We hire out packing equipment to seasonal shippers and want a case erector that opens flat slotted cartons, folds the bottom flaps and tapes the bottom seam.
Units change site and crew every few weeks, travel by lorry and are treated roughly.

1. Volume: 120 machines a year.
2. Cartons: 250 to 450 mm long, 150 to 400 mm wide and 100 to 400 mm high, up to 1 kg each. Output of at least 8 a minute.
3. Loading: take up to 60 kg of flat cartons at once, and run at least 6 minutes on a load of any carton.
4. Size change: one operator, within 15 minutes, with no change parts. Settings must not wander during running or transport.
5. Space and moving: fit a floor area of 2.5 m by 2.4 m, including everything that sticks out. Weigh no more than 600 kg, so that two people can roll it over a level floor.
6. Delivery: pass cartons on to our roller conveyors, 650 mm above the floor, on floors that are not quite flat.
7. Tape: 48 mm wide on a 76 mm core. One person must be able to change the roll without tools.
8. Supplies: 380 V three-phase, 500 W on average. Compressed air at 0.6 MPa through a G3/8 connection, at most 500 l/min of free air.
9. Safety: crews are new to the machine. No hand may reach a moving part while it runs. Opening any guard door must stop the drives and vent the air, and closing it must not restart them.
10. Duty: two shifts a day in dry packing halls with board dust.
11. Maker: a packaging machine builder with ordinary fabrication, machining, finishing and assembly, and outside suppliers for castings, forgings, mouldings, rubber, profiles, drives, pneumatics and controls.

## Design

**What the limits ask for**

At 8 a minute a cycle may last 7.5 s. Two shifts on 250 days make 8 × 60 × 16 × 250 = 1.9 million cycles a year, so wearing parts must be standard and replaceable. The hardest cases are the 450 × 400 × 400 mm carton, a 60 kg stack, and a carriage that stops with a long arm on it.

**Design decisions**

1. **The magazine stands beside the track.** Blanks stand upright in front, are drawn sideways on to the track, and leave along it. The machine measures 2252 × 2086 mm over handwheels, magazine and top plate. With the magazine in line, its 1.1 m would make about 3.35 m, over the 2.5 m limit.

2. **Flaps are folded where the carton is opened.** Fixed ploughs would need no cylinders, but the carton must travel while it is folded. One more 450 mm carton length makes 2.70 m. Four swinging folders therefore work under a standing carton.

3. **Air for the short moves, motors for the belts.** Two 200 W belt motors use most of the 500 W, which leaves little for seven more electric axes. Those moves mostly run between two ends, which suits cylinders.

4. **Blanks feed by weight.** The magazine slopes at 21°, and board slides on its polyethylene tape at 11°. A 600 N stack thus has 600 × (sin 21° − tan 11° × cos 21°) = 106 N to spare. The last few blanks have almost none, so a follower on two 20 mm rods presses them by its own weight, and a one-way damper slows it when the magazine is empty. The retaining lips overlap the blank by 5 mm and adjust by 5 mm either way, because board stiffness varies.

5. **Four cups on a cantilever arm.** A second rail at the arm's far end would cross the carton's way out, or have to lie above the tallest carton and its flaps at 1.25 m. So a 60 × 60 mm aluminium profile reaches 983 mm from a 20 mm steel plate on three profile-rail blocks.
   - Cups: at half the ejector's 85 kPa, a 44 mm circle holds 1520 mm² × 0.0425 MPa = 65 N. Four hold 258 N against a 10 N carton.
   - Stopping: an estimated 27 kg at 0.5 m/s carries 3.4 J. The cylinder adds up to 480 N × 11 mm = 5.3 J. The shock absorbers take 14 J.
   - Blocks: 3.4 J over 11 mm is 310 N. Taken at the arm's middle, 0.53 m out, with blocks 80 mm apart, it loads them with 2.1 kN; each is rated at 17.7 kN.

6. **One arm squares and pushes.** An L-shaped finger folds the end wall square as the blank is drawn back, then pushes the carton into the belts. The leading edge ends 85 mm past the idler axis for the shortest carton and 285 mm for the longest. The pusher gives 430 N, but the finger is held only by its swing cylinder: 14 N·m is 54 N at the middle of a 220 mm wide carton, 260 mm out, but only 40 N at that of a 400 mm wide one, 350 mm out. That is the real limit of the push; whether it suffices is to be tested.

7. **One drive for all five swings.** A 32 × 75 mm cylinder turns a 53 mm crank; 53 × √2 = 75 mm, so the full stroke gives 90° and its cushions end the swing. At least 14 N·m leaves 14 / 0.223 = 63 N at the major folders' bars. At the 23 N·m peak, a 4 mm spring pin across the 15 mm shaft carries 23 / 0.015 = 1.5 kN at each shear face. The four flap folders run in sintered bronze bushes, cheap to replace.

8. **The major folders wait for the blades.** The minor flaps rest on 4 mm blades, which closed major flaps would trap. The major folders stop 12° early, the blades drop out between the flaps, and then the seam closes. On a 220 mm wide carton the gap is about 20 mm.

9. **Side belts carry, a top plate holds down.** The tape rollers press up with an estimated 8 N each, while a common carton weighs 2.7 N, so a plate runs above its flaps. Each gearmotor gives 19.6 N·m, or 460 N at the belt's 42.5 mm pitch radius. Belt speed is 78 rpm × 2π × 42.5 mm = 0.35 m/s.

10. **Settings on screws that hold themselves.** Five handwheels set belt gap, top plate, carton length, magazine width and magazine height through Tr20 × 4 screws. Their 4° lead angle lies below the roughly 6° friction angle of bronze on steel, so no locks are fitted. Where a slide has two screws, a chain keeps them level. The price is about 330 turns from the smallest carton to the largest.

11. **A bought tape head.** At 120 a year a knife, brake and sprung rollers of our own aren't worth developing. The head hangs by four studs in open slots, so a hire depot can lift it out and swap it.

12. **Stopping.** The stop button and four coded door switches act on a safety relay, which cuts both motor contactors, the valves and the air. Reset only makes the machine ready; Start lets the air in slowly.

**Making 120 a year**

- Frame: sawn S235 box tube, mostly 50 × 50 mm, welded and painted. Walls of 2 to 4 mm are too thin for good threads, so they take rivet nuts.
- Plates and brackets: mostly laser-cut S235, with bush seats reamed or bored. Tooling for castings or stampings would not pay.
- Pick rails: their seats are milled and drilled in one set-up after welding, because the rails must lie parallel.
- Panels and cabinet: mostly DC01 sheet, cut flat or folded. Parts that touch board are mostly stainless steel 304.
- Pulleys and bearing housings: turned 6061. Drive and folder shafts: turned C45.
- Guard: 30 mm slotted 6063 profile with 5 mm acrylic.
- Bought: cylinders, valves, guides, lead screws, chains, gearmotors, belts, tape head and controls.

**Order of assembly**

1. Weld and paint the frame; fit feet, castors, valves and the pick rails.
2. Fit the carton-length carriage, the major folders and the taper frame.
3. Lower the belt units on to their screws and close the chain.
4. Hang the magazine, then fit pick arm, cups, pusher and squaring head.
5. Add portal, top plate, panels and cabinet.
6. Drop in the tape head, build the guard, and finish and test the wiring and tubes.

Cables from the cabinet to the rear cross the base on a bridge. Two energy chains feed the pick carriage and the pusher.

**Check against the brief**

- **Carton range:** the adjusters reach both ends. Picking and folding the extremes is to be tested. At 400 mm wide the 12° wait leaves only about 2 mm for the 4 mm blades, and at 150 mm the bars wait outside the carton and hold no flap, so the switch that sets it must be moved.
- **8 a minute:** to be tested. The moves take 6.2 s for a 330 mm carton, or 9.6 a minute, and about 6.9 s for the largest, or 8.7. That leaves 0.6 s for the cups to grip and the valves to switch.
- **Loading:** running time met; sixty 1 kg blanks last 7.5 minutes at 8 a minute, and 870 mm of stack gives the 48 blanks of 6 minutes 18 mm each, against about 14 mm in double-wall board. The magazine's sag under 60 kg is to be tested.
- **Size change:** no change parts. The 15 minutes are to be tested: the rear pick stop, pusher stop, cups, centre finger and the major folders' wait switches need hand tools, and the magazine must be empty while its width is set.
- **Settings that hold:** the screws lock themselves; vibration in running and transport is to be tested, and a screw that creeps needs a lock.
- **Lorry and rough handling:** to be tested. Without air the pick carriage slides freely, and the tape head only rests in its slots; both need catches, which the model lacks.
- **Floor area:** met with the doors closed, 2252 × 2086 mm against 2500 × 2400 mm; the added guards must fit in the rest. Open doors make it about 2.7 × 2.4 m; the buyer must say whether they count. If they do, the tape door and the rear doors must lift off instead of swinging.
- **Mass:** 450 kg estimated, to be weighed. At 5 % rolling resistance it needs 450 × 9.81 × 0.05 = 220 N, or 110 N each; starting takes more and is to be measured. The four castors carry 113 kg each on average, and more at the front, where the magazine hangs; their rating is still to be confirmed.
- **Conveyor:** height met; the deck is at 650 mm on levelling feet, with 25 mm of stem to spare for low spots. The hand-over is to be tested: the belts let go with the carton's last 47 mm still on the deck, so on a level, undriven conveyor it may wait there for the next carton's push.
- **Tape:** size met, 48 mm on a 76 mm core; the change is to be tested. The roll comes out through a door at the exit end, between frame sides 111 mm apart. The door's top is only 70 mm below the conveyor's height, so a deeper conveyor frame would block it. The door also swings out by its own width, 0.57 m, and would strike a conveyor leg standing there. The buyer has to tell us how deep the frames are and where their legs stand; if any frame comes near 70 mm, the door's top must come down, and if a leg is in the way, the door must lift off instead of swinging.
- **Power:** 380 V three-phase met; the average is to be measured. Motor ratings and 58 W of controls make 458 W, but with the motors' losses at full load the sum would exceed 500 W. If the measured average does too, smaller motors must go in.
- **Air:** G3/8 inlet met; consumption to be tested. The cylinders use about 14 l a cycle, or 135 l/min at 9.6 a minute; the ejector comes on top.
- **Doors and restart:** no restart on closing is met in the circuit. Stopping and venting are to be proved: each belt motor has a single contactor, which could weld, and the 5/3 valves that hold the major folders at their wait may trap air in those cylinders. One more contactor must therefore cut the supply to both motors, and those cylinders need vent valves that open when the safety relay drops out. The 5/2 valves have one solenoid each and spring back when power drops, which may stroke their cylinders; they need two, and the PLC two more outputs.
- **Reach to moving parts:** missed. The magazine mouth, the front below it, the exit and the top at 1.5 m are open. They need further guarding or light curtains before the machine goes on hire. The model below still lacks these, as it does the added contactor, the vent valves, the second solenoids, the catches and any lower or lift-off tape door; all hold up its release, the door until the conveyors' frames and legs are known to clear it.
- **Two shifts, dust:** to be tested.

Two more weak spots: only the controller keeps the squaring finger from striking the stack, so a catch must be added, and the arm's droop and sway are untested and must be worked out before release.

design.py (build123d, millimetres) builds the pieces and their assembly, and ends with product, the parts list, where each made piece names the folder of its shop programs. Its other words: bodies: what moves as one, the first standing still; joins: how the copies of a body hold; joints: a tree, each at 0 in the pose drawn; stops: copies that meet at the end of a range; loops: pins that close a linkage; couples: gears, screws, belts and cables; springs: their two ends; cables: drawn only; order: each copy with the way it comes from, and how far; show: about six seconds of the product at work; carries: the load of its use; yearly: how many are made in a year; spec: the ratings, loads, sizes and flows of such a product; drives: what moves each axis; tools: tool points with their payload. Part 1 of 5:

FILE: design.py
"""Automatic case erector with bottom taper. X runs with the carton, Y from the magazine to the back, Z up."""

import math
from collections import defaultdict
from contextlib import contextmanager
from functools import cache

from build123d import *


# ---------------------------------------------------------------- sizes

# Body
LENGTH, DEPTH, HEIGHT = 2000, 880, 1500
UNDER, SILL = 130, 900                      # underside and top of the base frame
TUBE, TOP_RAIL = 50, 80                     # frame tube, and the height of the top rails
BASE_TOP, RAIL_UNDER = UNDER + TUBE, SILL - TOP_RAIL
MID_RAIL_Z = 425
MID_POST_X = 1305
FOLDER_RAIL_X, MIDDLE_RAIL_X = 904, 1225
PANEL, PLATE = 1.5, 10                      # cut edges are broken 0.3, and drawn square
EXIT_SILL = 620
PAD, VENT, FOOT_STEM, FOOT_HOLE = 20, 6, 155, 18
SHIM = 1                                    # packs that take up what a weldment strays
FOOT_PLACES = [(25, 25), (25, 855), (1960, 25), (1960, 855)]
CASTOR_PLACES = [(200, 25), (200, 855), (1800, 25), (1800, 855)]
LINE, DECK = DEPTH / 2, 650                 # the carton's track

# Carton, and the blanks in the magazine
CASE_L, CASE_W, CASE_H, BOARD = 330, 220, 170, 3
FLAP = CASE_W / 2
DATUM = 1190                                # leading edge of every blank
CORNER = DATUM - CASE_L
STACK = 570

# Guides and adjusters
GUIDE_D, PICK_D, LIFT_D = 20, 25, 30
PLAY, GRIP = 0.04, 0.02                     # GRIP: a bearing's seat under its size, a bush's wall over it
F7, LEAD_IN = 0.03, 0.5                     # F7: a journal or pilot under its size
SLIP = 0.03                                 # oversize of the reamer for a hub on ground shafting
END_PLAY = 0.5                              # of a folder's shaft, at each end
BUSHING_D, BUSHING_BODY, BUSHING_FLANGE, BUSHING_BOLTS = 32, 72, 8, 43   # LMK20LUU
NUT_D, NUT_BODY, NUT_FLANGE, NUT_BOLTS = 30, 32, 10, 44
BUSHING_SEAT, NUT_SEAT = BUSHING_D + 0.5, NUT_D + 0.5
SCREW_D, LEAD, JOURNAL, RING = 20, 4, 12, 5  # Tr20 x 4
BUSH_FLANGE, JOURNAL_SEAT = 2, 16
OFF_PLATE = BUSH_FLANGE + 0.1               # from a bearing plate to the shoulder that takes a lead screw's thrust
FLOAT = 1.5                                 # room at a lead screw's other bush, for what the long pieces stray
PIN_D, PIN_L, PIN_AT = 4, 30, 8
SPROCKET_L, CHAIN_AT, CHAIN_R = 27, 16, 19  # 06B, 15 teeth

# Guard
PROFILE, PORT, SLOT_FLOOR, PANE = 30, 10, 7.5, 5
FRONT_POST_X, REAR_POST_X = 1415, (334, 1211)
DOOR_GAP, DOOR_Z, HINGE_SPREAD = 3, 1200, 340
HINGE_OUT, HINGE_BOLT, HINGE_PITCH = 6, 16.5, 30
HANDLE_PITCH, HANDLE_IN = 132, 48
DOOR_H = HEIGHT - SILL - 2 * PROFILE - 2 * DOOR_GAP
FRONT_DOOR_W = LENGTH - FRONT_POST_X - 1.5 * PROFILE - 2 * DOOR_GAP
ROLL_DOOR_Y, ROLL_DOOR_Z, ROLL_DOOR, ROLL_HINGE_Z = (260, 826), (184, 580), 2, (260, 500)
REAR_DOOR_W = (REAR_POST_X[1] - REAR_POST_X[0] - PROFILE - 3 * DOOR_GAP) / 2

# Cabinet
CAB_X, CAB_W, CAB_D, CAB_Z, CAB_TOP = 1610, 390, 235, 200, 890
CONSOLE_TILT, CONSOLE_LIP, CAB_DOOR_D = 10, 815, 25
SCREEN_X, SCREEN_AT, SCREEN_W, SCREEN_H = 1797, 135, 230, 160
STOP_X, ISOLATOR_X, LOCK_X, LOCK_Z = 1648, 1955, 1650, 746
DIN_Z = (720, 545, 380)
CABLE_PORT, CABLE_PORT_D = (1790, 250), 70
AIR_UNIT, AIR_PORT, AIR_PORT_D = (1470, 330), (1584, 250), 36
VALVES, VALVES_Y, VALVE_PITCH, VALVE_TOP, VALVE_PORTS = 8, 695, 22, 58, (-5, 9, 23)
VACUUM_VALVE = 4
NOTCH_W, NOTCH_TOP, LOCK_FLATS, ISOLATOR_SCREWS = 3.2, 12.85, 14, 18   # key notch of IEC 60947-5-1
BASE_DUCT = (260, 1080)
BRIDGE_W, BRIDGE_H, BRIDGE_SHEET, BRIDGE_LAP = 80, 49, 2, 12
FRAME_EARTH_X, DOOR_EARTH = 1880, (1950, 340)
LANES = {   # each cable's diameter, and its place across and up in the grommet and the grip
    "rear belt": (8, 0, -16), "front belt": (8, 14, -16), "valves": (9, -14, -16),
    "entry eye": (4, -8, 0), "exit eye": (4, 22, 0), "magazine eye": (4, -22, 0),
    "front door": (4, -15, 10), "rear doors": (4, 7, 0), "roll door": (4, -16, 20), "dump valve": (4, -4, 20),
    "rear belt earth": (4, 3, 11), "front belt earth": (4, 18, 11), "frame earth": (4, 11, 20)}

# Magazine: u runs up the slope from the first blank, w stands square to it
SLOPE, FIRST_BLANK = 21, -50
MAG_X, MAG_START, MAG_END = (110, 1220), 5, 1105
BEAM_W, BEAM_H, BEAM_TOP, INNER_BEAM = 30, 60, -5, 20
CROSS_H = 40                                # height of the front and inner beams
BEAM_MID, CROSS_MID = BEAM_TOP - BEAM_H / 2, BEAM_TOP - CROSS_H / 2
MIDDLE_BAR_X, LOW_STACK_U = 825, 90
CENTRE_FINGER, FINGER_SCREWS = 5, (40, 70)
GUIDE_SHAFT_U, GUIDE_SCREW_U = (150, 790), (283, 895)
GUIDE_RANGE, GUIDE_SHOULDER = (-300, 150), 170
RAIL, RAIL_FLOOR, FIXED_WALL, MOVING_WALL = 2, 65, 100, 45
LINER, LINER_W = 0.5, 50
BLANK_X = DATUM - CASE_L - CASE_W
BEARER_X = BLANK_X + 7
FOLLOWER_X, FOLLOWER_SPREAD, FOLLOWER_U, FOLLOWER_W = 918, 86, 696, -58
ROD_ENDS, FOLLOWER_BLOCK = (MAG_START + INNER_BEAM, MAG_END - BEAM_W), 96
STRIKER, STRIKER_UP, BUFFER_UP, BUFFER_L, MAGNET_L = 30, 6, 4, 20, 8
DAMPER_R, DAMPER_PRESS, DAMPER_TAB, DAMPER_SET = 25, 1.5, 31, 1.5
STOP_H, STOP_FLANGE, STOP_BAR, LIP_OVER, LIP_SCREW = 270, 26, 6, 5, (15, 90)
PRESSER_X, PRESSER_Z, PRESSER_W, PRESSER_H, PRESSER = 807, 892, 430, 235, 3
PRESSER_LIP, PRESSER_FLARE, GRIP_X = 28, 45, DATUM + 14
POST_TOP, POST_OFF, CLAMP_Z, CLAMP_H = 1095, 35, (927, 992), 15
COLUMN_W, COLUMN_D, COLUMN_X = 75, 200, (0, 1330)
LIFT_IN, LIFT_SHAFT_Y, LIFT_SCREW_Y = 38, -55, -120
SHELF_Z, LIFT_RANGE, LIFT_SEAT, LIFT_BUSH_L = (330, 530), (-90, 35), 36, 20
COLUMN_SHEET, TROUGH_D, TROUGH_SHEET = 3, 160, 2
COLUMN_ROOM = 1                             # between a column's flanges and its foot and head, for the bends and the powder
COLUMN_SCREW_Y, PANEL_WRAP = (-30, 30 - COLUMN_D), 28
CHAIN_REST_X, CHAIN_REST = (455, 875), 3

# Pick unit
PICK_STROKE, PICK_FRONT, PICK_REAR, BRACKET = 600, -182, 815, 15
PICK_X, PICK_Z = 105, 795                   # the shaft that carries the end stops
RODLESS_X, RODLESS_Y, RODLESS_Z, RODLESS_SLIDER = 97, 650, 728, 60
TONGUE_W, TONGUE_IN, TONGUE_FLOAT = 20, 6, 2
WAY_Z, WAY_TUBE, WAY_PAD, RUNG_BOLTS = (480, 670), 40, 12, (518, 632)
WAY_L, WAY_W, WAY_H, WAY_FLOOR, WAY_SCREWS, WAY_PITCH = 870, 20, 17.5, 9, 15, 60   # HGR20
BLOCK_L, BLOCK_W, BLOCK_H, BLOCK_BOLTS, BLOCK_Y = 77.5, 44, 30, (36, 32), (660, 740)   # HGH20CA
WAY_X = TUBE + WAY_TUBE + WAY_PAD
PICK_FACE, PICK_PLATE = WAY_X + BLOCK_H, 20
ABSORBER_D, ABSORBER_UP, STOP_BLOCK, STOP_HALF, STOP_LOW, SLIT = 14, 33, 15, 19, 32, 2
PICK_STRIKER_Y, PICK_STRIKER_W, PICK_STRIKER_H, PICK_STRIKER_L = 660, 20, 30, 38
ARM, ARM_PORT, ARM_CORE, ARM_Y, ARM_Z = 60, 21, 32, 700, 765
ARM_START, ARM_END = PICK_FACE + PICK_PLATE, 1135   # neither arm, pusher nor finger reaches the belts or the top plate
CUP_X, CUP_Z, CUP_D, HOLDER_Y, TEE_Y = (968, 1110), (700, 795), 50, 600, 629
PUSH_STROKE, PUSHER_CAP, PUSHER_STOP, PUSHER_BODY, PUSHER_H, TABLE_L, TABLE_W = 400, 45, 40, 50, 72, 140, 72
PUSH = ARM_END - CORNER                     # what the sliding stop leaves of the stroke for this carton
POST_X, POST_H, POST_BACK, SQUARING_PLATE, SQUARING_TAIL, BAR_Z, BAR_L = 812, 54, 27, 12, 298, 950, 365
TABLE_BOLTS = (25, 27)                      # from the table's middle: a driver passes the squaring cap
FINGER, FINGER_LOW, FINGER_REACH = 8, 722, 195
EJECTOR_X, RISER_Y, RISER_Z = 810, 655, (510, 640)
DRAG_H, DRAG_END, DRAG_FLOOR = 24, 32, 4    # energy chains: height, and their end brackets
PICK_DRAG_W, PICK_DRAG_R, PICK_DRAG_X, PICK_DRAG_Y = 50, 55, 180, (420, 668)
PUSHER_DRAG_W, PUSHER_DRAG_X, PUSHER_DRAG_Y = 32, 420, 706
POST_SEAT = (32 - GRIP, 9)                  # bearing 6002

# Folders, all with one cylinder, crank and shaft size
SHAFT_D, SHAFT_SEAT, HUB_R = 15, 20, 16
HUB_BORE = SHAFT_D + SLIP
CRANK, CLEVIS_PIN, COLLAR = 53, 10, 11       # a quarter turn of the crank takes the whole stroke
CYLINDER_L, CYLINDER_OUT, CYLINDER_STROKE = 240, 20, 75
EYE_W, EYE_PIN, PIVOT_FLANGE = 16, 16, 24
BLADE_OUT, BLADE_T, BLADE_L, BLADE_GAP, BLADE_RELIEF = 26, 4, 125, 6, 15
FLAP_RAMP_Z, FLAP_RAMP_L, FLAP_RAMP_FLARE, FLAP_RAMP_GAP = 562, 100, 45, 5
MAJOR_WAIT = -12                            # the major folders wait here, their flaps 20 apart, while the blades drop out
MINOR_Z = DECK + BOARD - BLADE_OUT          # a raised blade holds its flap one board above the deck
TRAILING_X, LEADING_X = CORNER - BLADE_OUT - BLADE_GAP, DATUM + BLADE_OUT + BLADE_GAP
MAJOR_Z, MAJOR_Y, MAJOR_BAR_AT = 420, 20, (25, 222)
MAJOR_ARM_X, MAJOR_BAR_L, MAJOR_BAR_D = (1005, 1125), 193, 16

# Red carriage
LENGTH_Y, LENGTH_SHAFT_Z, LENGTH_SCREW_Z = 805, (500, 695), 628
LENGTH_ENDS, LENGTH_RANGE = (340, 990), (-120, 80)
LENGTH_PLAY = 1                             # between the handwheel and its bush, for what the frame strays
SLIDER_X, RED_Y, RED_X, RED_Z = 695, 720, (700, 852), (490, 720)
RED_ARM_Z, RED_SHEET = (592, 674), 6
NOSE_Y = LINE + BLADE_T / 2 + END_PLAY + BUSH_FLANGE

# Side belts and taper
IDLER_X, DRIVE_X, PULLEY_D, PULLEY_Z, PULLEY_H = 1300, 1950, 80, 678, 80
BELT, BELT_W, CROWN = 5, 76, 0.4
SEAT_Z, SEAT, BACKING_H, WEB = 664, 8, 90, 8
HOUSING_D, HOUSING_L, HOUSING_BOLTS, MOTOR, MOTOR_BOLTS = 79, 118, (31, 33), 90, 73.5
PILOT, PILOT_L, MOTOR_SHAFT, MOTOR_KEY = 50, 4, 15, 5
COUPLING_D, COUPLING_HUB, SPIDER, COUPLING_AT = 40, 25, 16, 50   # jaw coupling size 19
DRIVE_D, UPPER_BEARING, DRIVE_SLEEVE, LOWER_BEARING = 20, 14, 20, 12
PULLEY_HUB, KEY_W, KEY_FLOOR, KEYWAY_TOP = 50, 6, 6.5, 12.8  # DIN 6885 for a 20 mm shaft
TENSION_DROP, TENSION_BLOCK, LUG_AT, TAKE_UP = 18, 25, 60, 18
EYE_X = (1515, 1870)
BELT_OUT = CASE_W / 2 + BELT + PULLEY_D / 2
GAP_SHAFT_X, GAP_SCREW_X, GAP_Z, GAP_RANGE = (1385, 1865), (1440, 1810), 505, (-35, 90)
TAPER_IN, TAPER_SIDE, DECK_SHEET = 55.5, 8, 4
DECK_X, RAMP, RAMP_SLOPE = 1275, 25, 20
HEAD_X, HEAD_L, HEAD_HALF, ROLL_AT = 1520, 380, 55, (1680, 385)
HEAD_STUD_X, HEAD_STUD_Z, HEAD_STUD_D = (1545, 1875), 625, 10
ROLLER_PIVOTS, ROLLER_ARM, ROLLER_LEAN, ROLLER_SWING = ((1560, 590), (1865, 590)), 100, 10, 60
KNIFE_PIVOT, KNIFE_SWING = (1610, 565), 20
CAM_START, CAM_END = (-49, 80), (-40, 170)  # of the knife's cams, across and along its arms
LINK_R, LINK_PIN, LINK_Y, TAPE_SPRING_L, TAPE_SPRING_Y = 18, 5, -48, 80, 38.5
TAPE_SPRING_D, TAPE_SPRING_WIRE, TAPE_SPRING_HOOK = 13, 1.8, 10

# Portal
PORTAL_X, PORTAL_W, PORTAL_D, PORTAL_SHEET = 1565, 140, 65, 3
PORTAL_IN, PORTAL_SHAFT, PORTAL_FOOT_Z, PORTAL_HEAD_Z = 35, 40, 770, 1440
BEAM_SHEET, PORTAL_BEAM_H = 2, 70
LIFT_BAR_Z, LIFT_BAR_W, LIFT_BAR_H = 1225, 110, 30
TOP_X, TOP_Z, TOP_L, TOP_W, TOP_SHEET, TOP_RANGE = 1140, 1160, 1000, 480, 2, (-335, 95)
HANGER_X, HANGER_Y, CARRIER_H = (1400, 1870), 135, 15

STEEL, SHEET, STAINLESS, ALU = "mild steel S235", "steel DC01", "stainless steel 304", "aluminium 6061-T6"
EXTRUDED, SHAFT_STEEL, C45, BRIGHT = "aluminium 6063-T6", "hardened shaft steel", "steel C45", "free-cutting steel 11SMnPb30"
WHITE, RED, GREY, DARK = "#f6f5f8 paint", "#d0240e paint", "#8b8d94 paint", "#3a3b40 paint"
ZINC, BRUSHED, ANODISED, BLACK = "zinc steel", "stainless steel", "aluminium", "black plastic"

# ---------------------------------------------------------------- features

X, Y, Z = Vector(1, 0, 0), Vector(0, 1, 0), Vector(0, 0, 1)
CUT = Mode.SUBTRACT
PIECES, MAKERS = {}, {}
FIXINGS = defaultdict(dict)   # by piece: the holes of the screws and pins that the layout puts through it


def sin(degrees):
    return math.sin(math.radians(degrees))


def cos(degrees):
    return math.cos(math.radians(degrees))


def name_of(maker):
    return maker.__name__.removeprefix("make_").replace("_", " ").capitalize()


def made(material, finish, **more):
    """Lists a piece that the shop makes."""
    def enter(maker):
        MAKERS[name_of(maker)] = maker
        PIECES[name_of(maker)] = {"folder": maker.__name__.removeprefix("make_"), "material": material, "finish": finish, **more}
        return maker
    return enter


def bought(unit, finish, material=None, grams=None, **more):
    """Lists a piece that is bought."""
    def enter(maker):
        MAKERS[name_of(maker)] = maker
        facts = {"bought": unit, "finish": finish, "material": material, "grams": grams, **more}
        PIECES[name_of(maker)] = {key: value for key, value in facts.items() if value}
        return maker
    return enter


def at(x=0, y=0, z=0, up=Z, right=None):
    """A place: the piece's Z lies along up, its X along right."""
    right = right or (Y if abs(up.X) > 0.9 else X)
    return Location(Plane((x, y, z), x_dir=right, z_dir=up))


def outline(corners, plane=Plane.XY):
    """A sketch through corners (u, v), or (u, v, radius) where they are rounded."""
    points = [Vector(*corner[:2]) for corner in corners]
    with BuildSketch(plane) as sketch:
        with BuildLine():
            turns = []
            for before, point, after, corner in zip(points[-1:] + points, points, points[1:] + points[:1], corners):
                back, on = (before - point).normalized(), (after - point).normalized()
                radius, half = corner[2] if len(corner) > 2 else 0, back.get_angle(on) / 2
                leg = radius * cos(half) / sin(half)
                turns.append((point + back * leg, point + on * leg))
                if radius:
                    ThreePointArc(turns[-1][0], point + (back + on).normalized() * (radius / sin(half) - radius), turns[-1][1])
            for (_, start), (end, _) in zip(turns, turns[1:] + turns[:1]):
                if (end - start).length > 1e-6:
                    Line(start, end)
        make_face()
    return sketch.sketch


def rectangle(u0, u1, v0, v1, radius=0):
    return [(u0, v0, radius), (u1, v0, radius), (u1, v1, radius), (u0, v1, radius)]


def slab(corners, axis, start, end, mode=Mode.ADD):
    """Extrudes an outline along X (corners in y, z), Y (x, z) or Z (x, y)."""
    plane = Plane.YZ.offset(start) if axis is X else Plane.XZ.offset(-start) if axis is Y else Plane.XY.offset(start)
    extrude(outline(corners, plane), amount=end - start, dir=axis, mode=mode)


def block(x0, x1, y0, y1, z0, z1, mode=Mode.ADD):
    with Locations(((x0 + x1) / 2, (y0 + y1) / 2, (z0 + z1) / 2)):
        Box(abs(x1 - x0), abs(y1 - y0), abs(z1 - z0), mode=mode)


def rod(d, start, way, length, mode=Mode.ADD):
    with Locations(Plane(start, z_dir=way)):
        Cylinder(d / 2, length, align=(Align.CENTER, Align.CENTER, Align.MIN), mode=mode)


def bore(d, start, way, length):
    rod(d, start, way, length, CUT)


def turned(section, start=(0, 0, 0), way=Z, mode=Mode.ADD):
    """Revolves a half section of (radius, height) corners."""
    side = Plane(start, z_dir=way).x_dir
    revolve(outline(section, Plane(start, x_dir=side, z_dir=side.cross(way))), Axis(start, way), mode=mode)


def tapped(d, start, way, depth):
    """A thread at its major diameter; the tap drill goes two pitches further and ends in its point."""
    core, end = (d - PITCH[d]) / 2, depth + 2 * PITCH[d]
    turned([(0, 0), (d / 2, 0), (d / 2, depth), (core, depth), (core, end), (0, end + 0.6 * core)], start, way, CUT)


def folded(path, thickness, axis, start, end, radius=None):
    """Sheet folded along a path of corners; the metal lies to the left of the path."""
    radius = radius or thickness
    points = [Vector(*corner) for corner in path]
    ways = [(b - a).normalized() for a, b in zip(points, points[1:])]
    near, far = [], []
    for point, before, after in zip(points, ways[:1] + ways, ways + ways[-1:]):
        turn = before.cross(after).Z
        across = point + Z.cross(before + after) * (thickness / (1 + before.dot(after)))
        outside, inside = (radius + thickness, radius) if abs(turn) > 1e-6 else (0, 0)
        near.append((point.X, point.Y, outside if turn > 0 else inside))
        far.append((across.X, across.Y, inside if turn > 0 else outside))
    slab(near + far[::-1], axis, start, end)


def fixings(name):
    """The clearance holes, countersinks, tapped holes and pin holes of a piece."""
    for kind, d, start, way, depth in FIXINGS[name].values():
        if kind == "tapped":
            tapped(d, start, way, depth)
        elif kind == "countersink":
            turned([(0, 0), (d / 2, 0), (0, d / 2)], start, way, CUT)
        else:
            bore(d, start, way, depth)


def box_tube(name, w, h, wall, length, vent=False):
    """A length of rectangular tube along Z."""
    with BuildPart() as part:
        slab(rectangle(-w / 2, w / 2, -h / 2, h / 2, 1.5 * wall), Z, 0, length)
        slab(rectangle(wall - w / 2, w / 2 - wall, wall - h / 2, h / 2 - wall, wall / 2), Z, 0, length, CUT)
        if vent:
            bore(VENT, (0, -h / 2, 80), Y, wall)  # vents the welded hollow
        fixings(name)
    return part.part


def flat(name, corners, thickness, holes=(), windows=(), seats=()):
    """A piece cut from plate: holes are (d, x, y), and so are seats, which are reamed or bored and have a lead-in on each face."""
    with BuildPart() as part:
        slab(corners, Z, 0, thickness)
        for d, x, y in holes:
            bore(d, (x, y, 0), Z, thickness)
        for d, x, y in seats:
            r = d / 2
            turned([(0, 0), (r + LEAD_IN, 0), (r, LEAD_IN), (r, thickness - LEAD_IN), (r + LEAD_IN, thickness), (0, thickness)], (x, y, 0), Z, CUT)
        for window in windows:
            slab(window, Z, 0, thickness, CUT)
        fixings(name)
    return part.part


def plain_shaft(name, d, length, edge=1):
    """Ground shafting along Z, chamfered at both ends."""
    with BuildPart() as part:
        turned([(0, 0), (d / 2 - edge, 0), (d / 2, edge), (d / 2, length - edge), (d / 2 - edge, length), (0, length)])
        fixings(name)
    return part.part


def sleeve(inside, outside, length):
    with BuildPart() as part:
        turned(rectangle(inside / 2, outside / 2, 0, length))
    return part.part


def slotted_profile(name, size, slot, port_d, port_at, length, core=0):
    """Square aluminium profile along Z, with a slot in each face and a screw port in each corner."""
    with BuildPart() as part:
        block(-size / 2, size / 2, -size / 2, size / 2, 0, length)
        for turn in (0, 90, 180, 270):
            corners = slot + [(-u, v) for u, v in reversed(slot)]
            slab([(u * cos(turn) - v * sin(turn), u * sin(turn) + v * cos(turn)) for u, v in corners], Z, 0, length, CUT)
        for x, y in square(port_at, port_at):
            bore(port_d, (x, y, 0), Z, length)
        if core:
            slab(rectangle(-core / 2, core / 2, -core / 2, core / 2), Z, 0, length, CUT)
        fixings(name)
    return part.part


def square(u, v):
    return [(-u, -v), (u, -v), (u, v), (-u, v)]


def thread(male, d, pitch, start, end):
    return {"male": male, "d": d, "pitch": pitch, "from": list(start), "to": list(end)}


# ---------------------------------------------------------------- standard parts

PITCH = {4: 0.7, 5: 0.8, 6: 1, 8: 1.25, 10: 1.5}
CLEARANCE = {4: 4.5, 5: 5.5, 6: 6.6, 8: 9, 10: 11}
CAP, BUTTON, SUNK, GRUB = "Cap screw", "Button screw", "Countersunk screw", "Set screw"
STANDARDS = {CAP: "ISO4762", BUTTON: "ISO7380", SUNK: "ISO10642", GRUB: "ISO4026"}
CAP_HEAD, BUTTON_HEAD = {4: 7, 5: 8.5, 6: 10, 8: 13, 10: 16}, {4: 7.6, 5: 9.5, 6: 10.5, 8: 14}
HEX_KEY = {4: 3, 5: 4, 6: 5, 8: 6, 10: 8}


def standard_screw(kind, d, length):
    r = d / 2
    if kind == CAP:
        head = [(r, 0), (CAP_HEAD[d] / 2, 0), (CAP_HEAD[d] / 2, 0.9 * d), (0.45 * CAP_HEAD[d], d), (0, d)]
    elif kind == BUTTON:
        head = [(r, 0), (BUTTON_HEAD[d] / 2, 0), (BUTTON_HEAD[d] / 2, 0.08 * d), (0.4 * BUTTON_HEAD[d], 0.36 * d), (0.42 * d, 0.55 * d), (0, 0.55 * d)]
    elif kind == SUNK:
        head = [(r, -0.62 * d), (1.12 * d, 0), (0, 0)]
    else:
        head = [(r, 0), (0, 0)]
    key = HEX_KEY[d] * {CAP: 1, GRUB: 0.6}.get(kind, 0.8)
    with BuildPart() as part:
        turned([(0, -length), (r - 0.5, -length), (r, 0.5 - length), *head])
        with BuildSketch(Plane.XY.offset(head[-1][1])):
            RegularPolygon(key / 2, 6, major_radius=False)
        extrude(amount=-0.45 * d, mode=CUT)
    return part.part


def hexagon_nut(d, flats, height):
    with BuildPart() as part:
        with BuildSketch():
            RegularPolygon(flats / 2, 6, major_radius=False)
            Circle(d / 2, mode=CUT)
        extrude(amount=height)
    return part.part


@bought("ISO4032 M5", ZINC)
def make_terminal_nut():
    return hexagon_nut(5, 8, 4.7)


RIVET_NUTS, RIVET_SKIRT = {4: (6, 9), 5: (7, 10), 6: (9, 12), 8: (11, 14)}, 4   # hole and length


def rivet_nut(d):
    """Its flush rim, and the bulge that setting it raises behind the wall, are left out"""
    outside, length = RIVET_NUTS[d]
    with BuildPart() as part:
        turned([(d / 2 + 0.2, 0), (outside / 2, 0), (outside / 2, length), (d / 2, length), (d / 2, RIVET_SKIRT), (d / 2 + 0.2, RIVET_SKIRT)])
    return part.part


@bought("ISO4032 M8", ZINC)
def make_tension_nut():
    return hexagon_nut(8, 13, 6.8)


@bought("ISO4017 M8x70", ZINC)
def make_tension_screw():
    with BuildPart() as part:
        turned([(0, -70), (3.4, -70), (4, -69.4), (4, 0), (0, 0)])
        with BuildSketch():
            RegularPolygon(6.5, 6, major_radius=False)
        extrude(amount=5.3)
    return part.part


@bought("ISO4035 M12", ZINC)
def make_cup_nut():
    return hexagon_nut(12, 18, 6)


@bought("ISO4035 M16", ZINC)
def make_foot_nut():
    return hexagon_nut(16, 24, 8)


@bought("spring pin ISO 8752 4 x 30", "blackened steel", "spring steel", 2)
def make_spring_pin():
    r = PIN_D / 2
    with BuildPart() as part:
        turned([(1.2, 0), (r - LEAD_IN, 0), (r, 1), (r, PIN_L - 1), (r - LEAD_IN, PIN_L), (1.2, PIN_L)])
    return part.part


@bought("ISO7089 M10", ZINC)
def make_pivot_washer():
    return sleeve(10.5, 20, 2)


@bought("DIN6799 8", "blackened steel")
def make_clevis_clip():
    with BuildPart() as part:
        turned(rectangle(4, 8, 0, 1))
        block(0, 9, -3.3, 3.3, 0, 1, CUT)
    return part.part


def flanged_bush(inside, outside, length=PLATE, play=PLAY):
    """As sold: pressing it in closes its bore by up to 0.04."""
    with BuildPart() as part:
        r = (inside + play) / 2
        tight = outside / 2 + GRIP
        turned([(r + LEAD_IN, -BUSH_FLANGE), (outside / 2 + 3, -BUSH_FLANGE), (outside / 2 + 3, 0), (tight, 0), (tight, length - LEAD_IN),
                (tight - LEAD_IN, length), (r + LEAD_IN, length), (r, length - LEAD_IN), (r, LEAD_IN - BUSH_FLANGE)])
    return part.part


@bought("sintered bronze flanged bush 30 x 36 x 20", "bronze", "sintered bronze")
def make_lift_bush():
    return flanged_bush(LIFT_D, LIFT_SEAT, LIFT_BUSH_L, 2 * PLAY)  # runs on shafting of full size


@bought("sintered bronze flanged bush 12 x 16 x 10", "bronze", "sintered bronze")
def make_journal_bush():
    return flanged_bush(JOURNAL, JOURNAL_SEAT)


@bought("sintered bronze flanged bush 15 x 20 x 10", "bronze", "sintered bronze")
def make_folder_bush():
    return flanged_bush(SHAFT_D, SHAFT_SEAT)


@bought("BEARING 6002", "steel")
def make_post_bearing_inner():
    return sleeve(15, 20.4, 9)


@bought("BEARING 6002", "steel")
def make_post_bearing_outer():
    return sleeve(20.5, 32, 9)


@bought("BEARING 6204", "steel")
def make_upper_bearing_inner():
    return sleeve(DRIVE_D, 28.6, UPPER_BEARING)


@bought("BEARING 6204", "steel")
def make_upper_bearing_outer():
    return sleeve(28.7, 47, UPPER_BEARING)


@bought("BEARING 6004", "steel")
def make_lower_bearing_inner():
    return sleeve(DRIVE_D, 27, LOWER_BEARING)


@bought("BEARING 6004", "steel")
def make_lower_bearing_outer():
    return sleeve(27.1, 42, LOWER_BEARING)


@bought("BEARING 6204", "steel")
def make_idler_bearing_inner():
    return sleeve(20, 28.6, 14)


@bought("BEARING 6204", "steel")
def make_idler_bearing_outer():
    return sleeve(28.7, 47, 14)


# ---------------------------------------------------------------- guides and adjusters, bought

def flanged_body(name, corners, flange, inside, outside, length):
    with BuildPart() as part:
        slab(corners, Z, -flange, 0)
        rod(outside, (0, 0, 0), Z, length)
        bore(inside, (0, 0, -flange), Z, length + flange)
        fixings(name)
    return part.part


@bought("flanged linear ball bushing LMK20LUU, 20 x 32 x 80", "steel", "bearing steel 100Cr6", 260)
def make_ball_bushing():
    return flanged_body("Ball bushing", rectangle(-21, 21, -21, 21, 6), BUSHING_FLANGE, GUIDE_D + PLAY, BUSHING_D, BUSHING_BODY)


def bushing_block(name, d, width, length, face):
    """Shaft along Z, mounting face toward +Y."""
    with BuildPart() as part:
        slab([(-width / 2, face), (-width / 2, -face / 2), (-d * 0.7, -face), (d * 0.7, -face), (width / 2, -face / 2), (width / 2, face)],
             Z, -length / 2, length / 2)
        bore(d + PLAY, (0, 0, -length / 2), Z, length)
        fixings(name)
    return part.part


def way_section(play=0):
    """Of a profile rail, which stands on y = 0."""
    w, h = WAY_W / 2 + play, WAY_H + play
    half = [(w, 0), (w, 5), (w - 2.5, 7.5), (w - 2.5, 10), (w, 12.5), (w, h - 2), (w - 2, h)]
    return half + [(-x, y) for x, y in reversed(half)]


WAY_HOLES = [WAY_L / 2 + WAY_PITCH * (k - (WAY_SCREWS - 1) / 2) for k in range(WAY_SCREWS)]


@bought("profile rail HGR20 x 870", "steel", "bearing steel 100Cr6", 1920)
def make_pick_rail():
    with BuildPart() as part:
        slab(way_section(), Z, 0, WAY_L)
        for z in WAY_HOLES:
            bore(9.5, (0, WAY_FLOOR, z), Y, WAY_H)
        fixings("Pick rail")
    return part.part


@bought("linear guide block HGH20CA, 17.7 kN", "steel", "bearing steel 100Cr6", 300)
def make_pick_block():
    half = BLOCK_W / 2
    with BuildPart() as part:
        block(-half, half, 4.6, BLOCK_H, -25, 25)
        block(0.5 - half, half - 0.5, 4.6, BLOCK_H - 1, -BLOCK_L / 2, BLOCK_L / 2)  # ball returns and end seals
        slab(way_section(PLAY), Z, -BLOCK_L / 2, BLOCK_L / 2, CUT)
        fixings("Pick block")
    return part.part


@bought("linear ball bushing block SC20LUU", ANODISED, ALU, 510)
def make_follower_block():
    return bushing_block("Follower block", GUIDE_D, 54, FOLLOWER_BLOCK, 21)


LEAD_SET = "lead screw Tr20x4 with flanged bronze nut, machined ends and stop rings"
TWIN_SET = "lead screw Tr20x4, right and left hand, with flanged bronze nuts, machined ends and stop rings"


def lead_screw(name, length, low, high, rings):
    """Thread from z = 0 to length, a journal beyond each end, and stop rings that begin at the given heights."""
    with BuildPart() as part:
        r = (JOURNAL - F7) / 2
        turned([(0, -low), (r - 1, -low), (r, 1 - low), (r, length + high - 1), (r - 1, length + high), (0, length + high)])
        rod(SCREW_D, (0, 0, 0), Z, length)
        for z in rings:
            rod(SCREW_D + 8, (0, 0, z), Z, RING)
        fixings(name)
    return part.part


def stop_rings(flange_face, travel):
    """Where the rings begin that stop a nut whose flange lies above flange_face."""
    return [flange_face - NUT_BODY + travel[0] - RING, flange_face + NUT_FLANGE + travel[1]]


def flanged_nut(name):
    return flanged_body(name, rectangle(-28, 28, -17, 17, 12), NUT_FLANGE, SCREW_D + 0.1, NUT_D, NUT_BODY)


@bought(LEAD_SET, "bronze", "phosphor bronze")
def make_lead_nut():
    return flanged_nut("Lead nut")


@bought(TWIN_SET, "bronze", "phosphor bronze")
def make_gap_nut():
    return flanged_nut("Gap nut")


@bought("sprocket 06B-1, 15 teeth, bore 12", "blackened steel", C45)
def make_sprocket():
    with BuildPart() as part:  # straight flanks, and a land that the chain's band lies on
        rod(34, (0, 0, 0), Z, CHAIN_AT)
        rod(2 * CHAIN_R, (0, 0, CHAIN_AT), Z, SPROCKET_L - CHAIN_AT)
        teeth = [(r * cos(24 * k + turn), r * sin(24 * k + turn)) for k in range(15) for r, turn in ((19.7, -7), (24.5, -2), (24.5, 2), (19.7, 7))]
        slab(teeth, Z, CHAIN_AT + 3, SPROCKET_L - 3)
        bore(JOURNAL, (0, 0, 0), Z, SPROCKET_L)
        fixings("Sprocket")
    return part.part


def loop_of(radius, centres):
    return rectangle(-radius, centres + radius, -radius, radius, radius)


def roller_chain(centres):
    with BuildPart() as part:  # links drawn as one band
        slab(loop_of(CHAIN_R + 8, centres), Z, CHAIN_AT, SPROCKET_L)
        slab(loop_of(CHAIN_R, centres), Z, CHAIN_AT, SPROCKET_L, CUT)
        slab(loop_of(CHAIN_R + 6, centres), Z, CHAIN_AT + 2.5, SPROCKET_L - 2.5, CUT)
    return part.part


def handwheel(name, d, handle):
    with BuildPart() as part:  # the pin sits in a steel hub; hub, rim and handle are one
        rod(30, (0, 0, 0), Z, 30)
        turned(rectangle(d / 2 - 15, d / 2, 20, 42, 6))
        for way in (X, -X):
            block(12 * way.X, (d / 2 - 10) * way.X, -11, 11, 22, 30)
        turned([(0, 40), (6, 40), (6, 48), (10, 42 + handle, 5), (0, 42 + handle)], (d / 2 - 8, 0, 0))
        bore(JOURNAL, (0, 0, 0), Z, 30)
        fixings(name)
    return part.part


@bought("handwheel 100 with revolving handle, steel hub, bore 12", BLACK, "bakelite")
def make_small_handwheel():
    return handwheel("Small handwheel", 100, 45)


@bought("handwheel 125 with revolving handle, steel hub, bore 12", BLACK, "bakelite")
def make_handwheel():
    return handwheel("Handwheel", 125, 55)


@bought("handwheel 100 with folding handle, steel hub, bore 12", BLACK, "bakelite")
def make_magazine_handwheel():
    return handwheel("Magazine handwheel", 100, 16)


@bought("bow handle, 132 centres, M6", BLACK, "PA6-GF30")
def make_bow_handle():
    half = HANDLE_PITCH / 2
    with BuildPart() as part:
        slab([(-half - 12, 0), (-half - 8, 45, 22), (half + 8, 45, 22), (half + 12, 0),
              (half - 10, 0), (half - 12, 32, 10), (12 - half, 32, 10), (10 - half, 0)], Y, -12, 12)
        fixings("Bow handle")
    return part.part


# ---------------------------------------------------------------- base frame

INSIDE = DEPTH - 2 * TUBE
UPRIGHT_L = RAIL_UNDER - BASE_TOP
RIGHT_BAY = LENGTH - MID_POST_X - 1.5 * TUBE


@made(STEEL, WHITE)
def make_front_base_rail():
    return box_tube("Front base rail", TUBE, TUBE, 3, LENGTH)


@made(STEEL, WHITE)
def make_rear_base_rail():
    return box_tube("Rear base rail", TUBE, TUBE, 3, LENGTH)


@made(STEEL, WHITE)
def make_left_cross_rail():
    return box_tube("Left cross rail", TUBE, TUBE, 3, INSIDE, vent=True)


@made(STEEL, WHITE)
def make_folder_cross_rail():
    return box_tube("Folder cross rail", TUBE, TUBE, 4, INSIDE, vent=True)


@made(STEEL, WHITE)
def make_middle_cross_rail():
    return box_tube("Middle cross rail", TUBE, TUBE, 4, INSIDE, vent=True)


@made(STEEL, WHITE)
def make_right_cross_rail():
    return box_tube("Right cross rail", TUBE, TUBE, 4, INSIDE, vent=True)


@made(STEEL, WHITE)
def make_upright():
    return box_tube("Upright", TUBE, TUBE, 3, UPRIGHT_L, vent=True)


@made(STEEL, WHITE)
def make_corner_upright():
    return box_tube("Corner upright", TUBE, TUBE, 3, UPRIGHT_L, vent=True)


@made(STEEL, WHITE)
def make_way_upright():
    return box_tube("Way upright", TUBE, TUBE, 4, UPRIGHT_L, vent=True)


@made(STEEL, WHITE)
def make_hinge_upright():
    return box_tube("Hinge upright", TUBE, TUBE, 3, UPRIGHT_L, vent=True)


@made(STEEL, WHITE)
def make_chain_runner():
    return box_tube("Chain runner", PICK_DRAG_W, TUBE / 2, 2, INSIDE, vent=True)


@made(SHEET, WHITE)
def make_cable_bridge():
    half, length = BRIDGE_W / 2, INSIDE + 2 * BRIDGE_LAP
    with BuildPart() as part:
        folded([(half, 0), (half, BRIDGE_H), (-half, BRIDGE_H), (-half, 0)], BRIDGE_SHEET, Y, 0, length)
        with Locations((0, length / 2, BRIDGE_H)), GridLocations(BRIDGE_W - 24, 140, 2, 6):
            Cylinder(3.5, 2 * BRIDGE_SHEET, mode=CUT)  # for cable ties
    return part.part


@made(STEEL, WHITE)
def make_short_upright():
    return box_tube("Short upright", TUBE, TUBE, 4, RAIL_UNDER - MID_RAIL_Z - TUBE / 2, vent=True)


@made(STEEL, WHITE)
def make_long_mid_rail():
    return box_tube("Long mid rail", TUBE, TUBE, 3, MID_POST_X - 1.5 * TUBE, vent=True)


@made(STEEL, WHITE)
def make_front_mid_rail():
    return box_tube("Front mid rail", TUBE, TUBE, 4, RIGHT_BAY, vent=True)


@made(STEEL, WHITE)
def make_rear_mid_rail():
    return box_tube("Rear mid rail", TUBE, TUBE, 4, RIGHT_BAY, vent=True)


@made(STEEL, WHITE)
def make_rear_top_rail():
    return box_tube("Rear top rail", TUBE, TOP_RAIL, 4, LENGTH)


@made(STEEL, WHITE)
def make_left_top_rail():
    return box_tube("Left top rail", TUBE, TOP_RAIL, 3, DEPTH - TUBE, vent=True)


@made(STEEL, WHITE)
def make_front_top_rail():
    return box_tube("Front top rail", TUBE, TOP_RAIL, 4, LENGTH - MID_POST_X + TUBE / 2)


@made(STEEL, WHITE)
def make_rail_cap():
    return flat("Rail cap", rectangle(-TUBE / 2, TUBE / 2, -TOP_RAIL / 2, TOP_RAIL / 2, 6), 3)


@made(STEEL, WHITE)
def make_foot_pad():
    return flat("Foot pad", rectangle(-20, 20, -18, 18, 3), PAD, [(16, 0, 0)])  # tapped M16


@bought("levelling foot 80, M16 stem", "black rubber", "mild steel S235", 420, threads=[thread(True, 16, 2, (0, 0, 40), (0, 0, FOOT_STEM))])
def make_levelling_foot():
    with BuildPart() as part:
        turned([(0, 0), (40, 0), (40, 14), (16, 26), (12, 26), (12, 40), (8, 40), (8, FOOT_STEM), (0, FOOT_STEM)])
    return part.part


@bought("swivel castor 75, M16 stem", ZINC, STEEL, 330, threads=[thread(True, 16, 2, (0, 0, 0), (0, 0, PAD - 1))])
def make_castor_fork():
    with BuildPart() as part:
        rod(16, (0, 0, 0), Z, PAD - 1)
        rod(56, (0, 0, 0), -Z, 20)
        for y in (-20, 17):
            slab([(-20, -18), (20, -18), (38, -80, 8), (14, -80, 8)], Y, y, y + 3)
        rod(10, (24, -18, -68), Y, 36)
    return part.part


@bought("swivel castor 75, M16 stem", "black rubber", "PA6", 140)
def make_castor_wheel():
    with BuildPart() as part:
        turned([(5.05, -16), (37.5, -16, 5), (37.5, 16, 5), (5.05, 16)], (24, 0, -68), Y)
    return part.part


@made(STEEL, WHITE)
def make_lift_column():
    with BuildPart() as part:
        folded([(COLUMN_W, COLUMN_D / 2), (0, COLUMN_D / 2), (0, -COLUMN_D / 2), (COLUMN_W, -COLUMN_D / 2)], COLUMN_SHEET, Z, 0, SILL - UNDER)
        fixings("Lift column")
    return part.part


def column_plate(name):
    """Seats on the column's web, and stays clear of its flanges and bends."""
    web, rear, front = COLUMN_SHEET, -COLUMN_SHEET - COLUMN_ROOM, COLUMN_SHEET + COLUMN_ROOM - COLUMN_D
    corners = [(web + 4, rear), (web, rear - 4), (web, front + 4), (web + 4, front), (COLUMN_W, front), (COLUMN_W, rear)]
    return flat(name, corners, PLATE, seats=[(JOURNAL_SEAT, LIFT_IN, LIFT_SCREW_Y)])


@made(STEEL, WHITE)
def make_column_foot():
    return column_plate("Column foot")


@made(STEEL, DARK)
def make_column_head():
    return column_plate("Column head")


@made(SHEET, WHITE)
def make_chain_trough():
    with BuildPart() as part:
        folded([(0, 0), (0, TUBE), (-TROUGH_D, TUBE), (-TROUGH_D, 0)], TROUGH_SHEET, X, 0, COLUMN_X[1] - 2 * COLUMN_W)
    return part.part


@made(STEEL, WHITE)
def make_chain_rest():
    return flat("Chain rest", rectangle(-12, 12, TROUGH_SHEET - TROUGH_D, -TROUGH_SHEET), CHAIN_REST)


def pick_bracket(name, left):
    low, right = RODLESS_Z - 28, PICK_FACE - 4
    return flat(name, [(left, low), (right, low, 5), (right, PICK_Z + 20, 5), (left, PICK_Z + 20)], BRACKET)


@made(STEEL, GREY)
def make_front_pick_bracket():
    return pick_bracket("Front pick bracket", 45)


@made(STEEL, WHITE)
def make_rear_pick_bracket():
    return pick_bracket("Rear pick bracket", 12)


@made(STEEL, WHITE)
def make_wheel_pad():
    back = DEPTH - TUBE - LENGTH_Y
    fork = [(-36, -8), (8, -8, 8), (8, 8, 8), (-36, 8)]   # lets the length screw in from the front
    return flat("Wheel pad", [(-35, -52, 4), (back, -52), (back, 52), (-35, 52, 4)], PLATE, windows=[fork])


GAP_PLATE = [(-80, -55), (45, -55), (45, 55, 10), (-30, 55, 20), (-80, 25, 10)]   # about its screw
GAP_OFFSET = GAP_SCREW_X[0] - GAP_SHAFT_X[0]


@made(STEEL, WHITE)
def make_front_gap_plate():
    return flat("Front gap plate", GAP_PLATE, PLATE, seats=[(JOURNAL_SEAT, 0, 0)])


@made(STEEL, WHITE)
def make_rear_gap_plate():
    return flat("Rear gap plate", GAP_PLATE, PLATE, [(58, 0, 0)], seats=[(GUIDE_D + SLIP, -GAP_OFFSET, 0)])


@made(SHEET, WHITE)
def make_left_panel():
    """Runs on over the lift column and round its corner, where it ends in a seam."""
    front = -COLUMN_D - PANEL
    with BuildPart() as part:
        folded([(front, PANEL + PANEL_WRAP), (front, 0), (DEPTH, 0)], PANEL, Y, UNDER, SILL)
        fillet([edge for edge in part.edges() if abs(edge.length - PANEL) < 1e-6], 2)
        bore(16, (LENGTH_Y, LENGTH_SCREW_Z, 0), Z, PANEL)
        fixings("Left panel")
    return part.part


@made(SHEET, WHITE)
def make_rear_panel():
    return flat("Rear panel", rectangle(0, LENGTH, UNDER, SILL, 2), PANEL, [(16, GAP_SCREW_X[0], GAP_Z)])


@made(SHEET, WHITE)
def make_exit_panel():
    corners = [(0, UNDER, 2), (DEPTH, UNDER, 2), (DEPTH, SILL, 2), (DEPTH - TUBE, SILL, 2), (DEPTH - TUBE, EXIT_SILL, 15),
               (TUBE, EXIT_SILL, 15), (TUBE, SILL, 2), (0, SILL, 2)]
    (front, rear), (low, high) = ROLL_DOOR_Y, ROLL_DOOR_Z
    return flat("Exit panel", corners, PANEL, windows=[rectangle(front - DOOR_GAP, rear + DOOR_GAP, low - DOOR_GAP, high + DOOR_GAP, 8)])


@made(SHEET, WHITE)
def make_roll_door():
    return flat("Roll door", rectangle(*ROLL_DOOR_Y, *ROLL_DOOR_Z, 5), ROLL_DOOR)  # the tape roll is changed through it


@made(SHEET, WHITE)
def make_front_panel():
    return flat("Front panel", rectangle(COLUMN_X[1] + 4, LENGTH, UNDER, SILL, 2), PANEL, [(CABLE_PORT_D, *CABLE_PORT), (AIR_PORT_D, *AIR_PORT)])


# ---------------------------------------------------------------- guard

GUARD_SLOT = [(2.7, 15), (2.7, 13), (6, 13), (6, 10), (3.5, SLOT_FLOOR)]
GUARD_H = HEIGHT - SILL
PANE_BED = 1.5
PANE_IN = SLOT_FLOOR + PANE_BED             # from a profile's middle to the edge of a pane
PANE_H = GUARD_H - PROFILE - 2 * PANE_IN
END_BAY, NARROW_BAY, WIDE_BAY = DEPTH - PROFILE, REAR_POST_X[0] - PROFILE / 2, LENGTH - PROFILE / 2 - REAR_POST_X[1]


def guard_profile(name, length):
    return slotted_profile(name, PROFILE, GUARD_SLOT, 4.2, PORT, length)


@made(EXTRUDED, WHITE)
def make_front_left_post():
    return guard_profile("Front left post", GUARD_H)


@made(EXTRUDED, WHITE)
def make_rear_left_post():
    return guard_profile("Rear left post", GUARD_H)


@made(EXTRUDED, WHITE)
def make_front_right_post():
    return guard_profile("Front right post", GUARD_H)


@made(EXTRUDED, WHITE)
def make_rear_right_post():
    return guard_profile("Rear right post", GUARD_H)


@made(EXTRUDED, WHITE)
def make_front_door_post():
    return guard_profile("Front door post", GUARD_H - PROFILE)


@made(EXTRUDED, ANODISED)
def make_rear_door_post():
    return guard_profile("Rear door post", GUARD_H - 2 * PROFILE)


@made(EXTRUDED, WHITE)
def make_front_guard_rail():
    return guard_profile("Front guard rail", LENGTH - 2 * PROFILE)


@made(EXTRUDED, WHITE)
def make_rear_guard_rail():
    return guard_profile("Rear guard rail", LENGTH - 2 * PROFILE)


@made(EXTRUDED, WHITE)
def make_end_guard_rail():
    return guard_profile("End guard rail", DEPTH - 2 * PROFILE)


@made(EXTRUDED, WHITE)
def make_left_guard_sill():
    return guard_profile("Left guard sill", DEPTH - 2 * PROFILE)


@made(EXTRUDED, WHITE)
def make_rear_guard_sill():
    return guard_profile("Rear guard sill", LENGTH - 2 * PROFILE)


@made(EXTRUDED, WHITE)
def make_front_guard_sill():
    return guard_profile("Front guard sill", LENGTH - FRONT_POST_X - 1.5 * PROFILE)


@bought("end cap for 30 x 30 profile", "white plastic", "PA6")
def make_post_cap():
    with BuildPart() as part:
        slab(rectangle(-15, 15, -15, 15, 2), Z, 0, 2)
        for way in (1, -1):
            block(10 * way, 13 * way, -6.04, 6.04, -8, 0)  # tongues, tight in the slots; their ribs are left out
    return part.part


@bought("self-adhesive glazing block 60 x 5 x 1.5", "black rubber", "rubber EPDM")
def make_glazing_block():
    with BuildPart() as part:
        block(-30, 30, -PANE / 2, PANE / 2, 0, PANE_BED)
    return part.part


def fixed_pane(name, between):
    """A pane that stands in the slots of posts whose middles are so far apart; its round corners clear their screws."""
    return flat(name, rectangle(0, between - 2 * PANE_IN, 0, PANE_H, 25), PANE)


@made("acrylic", "clear")
def make_end_pane():
    return fixed_pane("End pane", END_BAY)


@made("acrylic", "clear")
def make_narrow_pane():
    return fixed_pane("Narrow pane", NARROW_BAY)


@made("acrylic", "clear")
def make_wide_pane():
    return fixed_pane("Wide pane", WIDE_BAY)


@made("acrylic", "clear")
def make_front_door():
    return flat("Front door", rectangle(-FRONT_DOOR_W, 0, -DOOR_H / 2, DOOR_H / 2, 3), PANE)


@made("acrylic", "clear")
def make_rear_door():
    return flat("Rear door", rectangle(-REAR_DOOR_W, 0, -DOOR_H / 2, DOOR_H / 2, 3), PANE)


@bought("door hinge 50 x 56 with 90 degree stop", ZINC, "zinc")
def make_hinge_fixed_leaf():
    with BuildPart() as part:
        block(6.3, 28, 0, HINGE_OUT, -25, 25)
        for z in (-25, 10):
            rod(2 * HINGE_OUT, (0, 0, z), Z, 15)
            block(0, 8, -13, HINGE_OUT, z, z + 15)
        rod(5, (0, 0, -10), Z, 20)
        fixings("Hinge fixed leaf")
    return part.part


@bought("door hinge 50 x 56 with 90 degree stop", ZINC, "zinc")
def make_hinge_door_leaf():
    with BuildPart() as part:
        block(-28, -6.3, 0, HINGE_OUT, -25, 25)
        rod(2 * HINGE_OUT, (0, 0, -9.9), Z, 19.8)
        block(-8, 0, 0, HINGE_OUT, -9.9, 9.9)
        bore(5.06, (0, 0, -10), Z, 20)
        fixings("Hinge door leaf")
    return part.part

def door_catch(name):
    with BuildPart() as part:
        slab([(-22, 0), (22, 0), (22, 6), (12, 6), (10, 14), (-10, 14), (-12, 6), (-22, 6)], Y, -8, 8)
        fixings(name)
    return part.part


@bought("coded magnetic door switch with holding magnet, 2 channels, 24 V", "dark grey plastic", "PA6", 30)
def make_door_switch():
    return door_catch("Door switch")


@bought("magnet catch", "dark grey plastic", "PA6", 20)
def make_magnet_catch():
    return door_catch("Magnet catch")


@bought("self-adhesive strike with coded magnet", "dark grey plastic", STEEL)
def make_door_strike():
    with BuildPart() as part:
        block(-15, 15, 8, 10, 4, 18)
    return part.part


# ---------------------------------------------------------------- magazine

MAG_INSIDE = MAG_X[1] - MAG_X[0] - 2 * BEAM_W
BEAM_L = MAG_END - 3 - MAG_START
LIFT_SHOULDER = BASE_TOP + PLATE + OFF_PLATE
CHEEK_X = MAG_X[0] - SHIM - PLATE
LIFT_CENTRES = COLUMN_X[1] - 2 * LIFT_IN
FOLLOWER_FACE = FOLLOWER_W + 21 + 8         # top of the follower's slide
PRESSER_Y = FIRST_BLANK - STACK
POST_Y = PRESSER_Y - POST_OFF
POST_FOOT = DECK - FLAP + (FIRST_BLANK - POST_Y) * sin(SLOPE) / cos(SLOPE) + FOLLOWER_FACE / cos(SLOPE)


@made(STEEL, WHITE)
def make_left_beam():
    with BuildPart() as part:
        add(box_tube("Left beam", BEAM_W, BEAM_H, 3, BEAM_L))
        for u in GUIDE_SCREW_U:
            bore(JOURNAL_SEAT, (-BEAM_W / 2, 0, u - MAG_START), X, BEAM_W)
        for u in GUIDE_SHAFT_U:
            bore(GUIDE_D + 0.5, (BEAM_W / 2, 0, u - MAG_START), -X, 3)  # socket for a guide shaft
    return part.part


@made(STEEL, WHITE)
def make_right_beam():
    return box_tube("Right beam", BEAM_W, BEAM_H, 3, BEAM_L)


@made(STEEL, WHITE)
def make_front_beam():
    return box_tube("Front beam", BEAM_W, CROSS_H, 2, MAG_INSIDE, vent=True)


@made(STEEL, WHITE)
def make_beam_cap():
    return flat("Beam cap", rectangle(-BEAM_W / 2, BEAM_W / 2, -BEAM_H / 2, BEAM_H / 2, 3), 3)


@made(STEEL, GREY)
def make_inner_beam():
    return box_tube("Inner beam", INNER_BEAM, CROSS_H, 3, MAG_INSIDE, vent=True)


@made(STEEL, GREY)
def make_rod_plate():
    half, top = FOLLOWER_SPREAD / 2 + 13, BEAM_TOP - CROSS_H - FOLLOWER_W
    return flat("Rod plate", [(-half, -15, 3), (half, -15, 3), (half, top), (-half, top)], PLATE)


@made(ALU, ANODISED)
def make_middle_bar():
    return flat("Middle bar", rectangle(MAG_START + INNER_BEAM, MAG_END - BEAM_W - SHIM, -BEAM_H / 2, BEAM_H / 2), PLATE,
                seats=[(JOURNAL_SEAT, u, 0) for u in GUIDE_SCREW_U])


@made(STEEL, GREY)
def make_lift_cheek():
    low, high = SHELF_Z[0] - 10, SHELF_Z[1] + 20
    return flat("Lift cheek", [(-20, low, 5), (-165, low, 20), (-310, 575, 8), (-290, 622, 8), (-100, high), (-20, high, 5)], PLATE)


@made(STEEL, GREY)
def make_lift_shelf():
    """The seats of a slider's two shelves are bored in line after welding."""
    corners = [(10, -22, 5), (CHEEK_X, -22), (CHEEK_X, -155), (10, -155, 5)]
    return flat("Lift shelf", corners, PLATE, [(NUT_SEAT, LIFT_IN, LIFT_SCREW_Y)], seats=[(LIFT_SEAT, LIFT_IN, LIFT_SHAFT_Y)])


@made(SHAFT_STEEL, "chrome")
def make_lift_shaft():
    return plain_shaft("Lift shaft", LIFT_D, SILL - BASE_TOP - 2 * PLATE)


def lift_screw(name, top):
    return lead_screw(name, SILL - PLATE - BUSH_FLANGE - FLOAT - LIFT_SHOULDER, 38, top + FLOAT,
                      stop_rings(SHELF_Z[1] + PLATE - LIFT_SHOULDER, LIFT_RANGE))


@bought(LEAD_SET, "steel", C45)
def make_lift_screw():
    return lift_screw("Lift screw", 38)


@bought(LEAD_SET, "steel", C45)
def make_second_lift_screw():
    return lift_screw("Second lift screw", 12)


@bought("roller chain 06B-1, 279 links with an offset link", "blackened steel", C45, 1080)
def make_lift_chain():
    return roller_chain(LIFT_CENTRES)


@made(SHAFT_STEEL, "chrome")
def make_magazine_shaft():
    return plain_shaft("Magazine shaft", GUIDE_D, MIDDLE_BAR_X - MAG_X[0] - 5)


def guide_screw(name, left):
    return lead_screw(name, MIDDLE_BAR_X - BUSH_FLANGE - END_PLAY - GUIDE_SHOULDER, left, 12, stop_rings(BEARER_X + PLATE - GUIDE_SHOULDER, GUIDE_RANGE))


@bought(LEAD_SET, "steel", C45)
def make_guide_screw():
    return guide_screw("Guide screw", 84)


@bought(LEAD_SET, "steel", C45)
def make_second_guide_screw():
    return guide_screw("Second guide screw", 62)


@bought("roller chain 06B-1, 144 links", "blackened steel", C45, 560)
def make_guide_chain():
    return roller_chain(GUIDE_SCREW_U[1] - GUIDE_SCREW_U[0])


def blank_rail(wall, side):
    """Floor toward side (+1 or -1 in X); the wall's lower end stands upright when the rail lies on the slope."""
    path = [(-RAIL * side, wall), (-RAIL * side, -RAIL), (RAIL_FLOOR * side, -RAIL)]
    with BuildPart() as part:
        folded(path[::side], RAIL, Y, 5 - MAG_END, -4)
        fillet(part.edges().group_by(Axis.Y)[0].sort_by(SortBy.LENGTH)[:2], 15)
        slab([(-4, 4), (-4, wall), (-4 - wall * sin(SLOPE) / cos(SLOPE), wall)], X, -RAIL, RAIL, CUT)
    return part.part


@made(STAINLESS, BRUSHED)
def make_fixed_rail():
    return blank_rail(FIXED_WALL, -1)


@made(STAINLESS, BRUSHED)
def make_moving_rail():
    return blank_rail(MOVING_WALL, 1)


@bought("self-adhesive UHMW-PE tape 50 x 0.5", "#c9cacd plastic", "HDPE")
def make_rail_liner():
    with BuildPart() as part:  # board slides on it at 11 degrees
        block(-LINER_W / 2, LINER_W / 2, 20 - MAG_END, -4, 0, LINER)
    return part.part


@made(STAINLESS, BRUSHED)
def make_fixed_bearer():
    return flat("Fixed bearer", rectangle(280, MAG_END - 65, -RAIL - 45, -RAIL, 3), 6)


@made(STAINLESS, BRUSHED)
def make_moving_bearer():
    windows = [rectangle(u, u + 190, -48, -20, 10) for u in (335, 545)]
    return flat("Moving bearer", rectangle(100, 945, -RAIL - BEAM_H, -RAIL, 3), PLATE,
                [(BUSHING_SEAT, u, BEAM_MID) for u in GUIDE_SHAFT_U] + [(NUT_SEAT, u, BEAM_MID) for u in GUIDE_SCREW_U], windows)


@made(STAINLESS, BRUSHED)
def make_blank_stop():
    """Thinner than a blank, so that the pressure plate can follow the last one up to the lips."""
    x = GRIP_X - DATUM - RAIL
    relief = rectangle(x - 6.5, x + 6.5, 15, 60, 6.5)   # takes the head of the handle's screw
    return flat("Blank stop", rectangle(0, STOP_FLANGE, -STOP_H / 2, STOP_H / 2), STOP_BAR, windows=[relief])
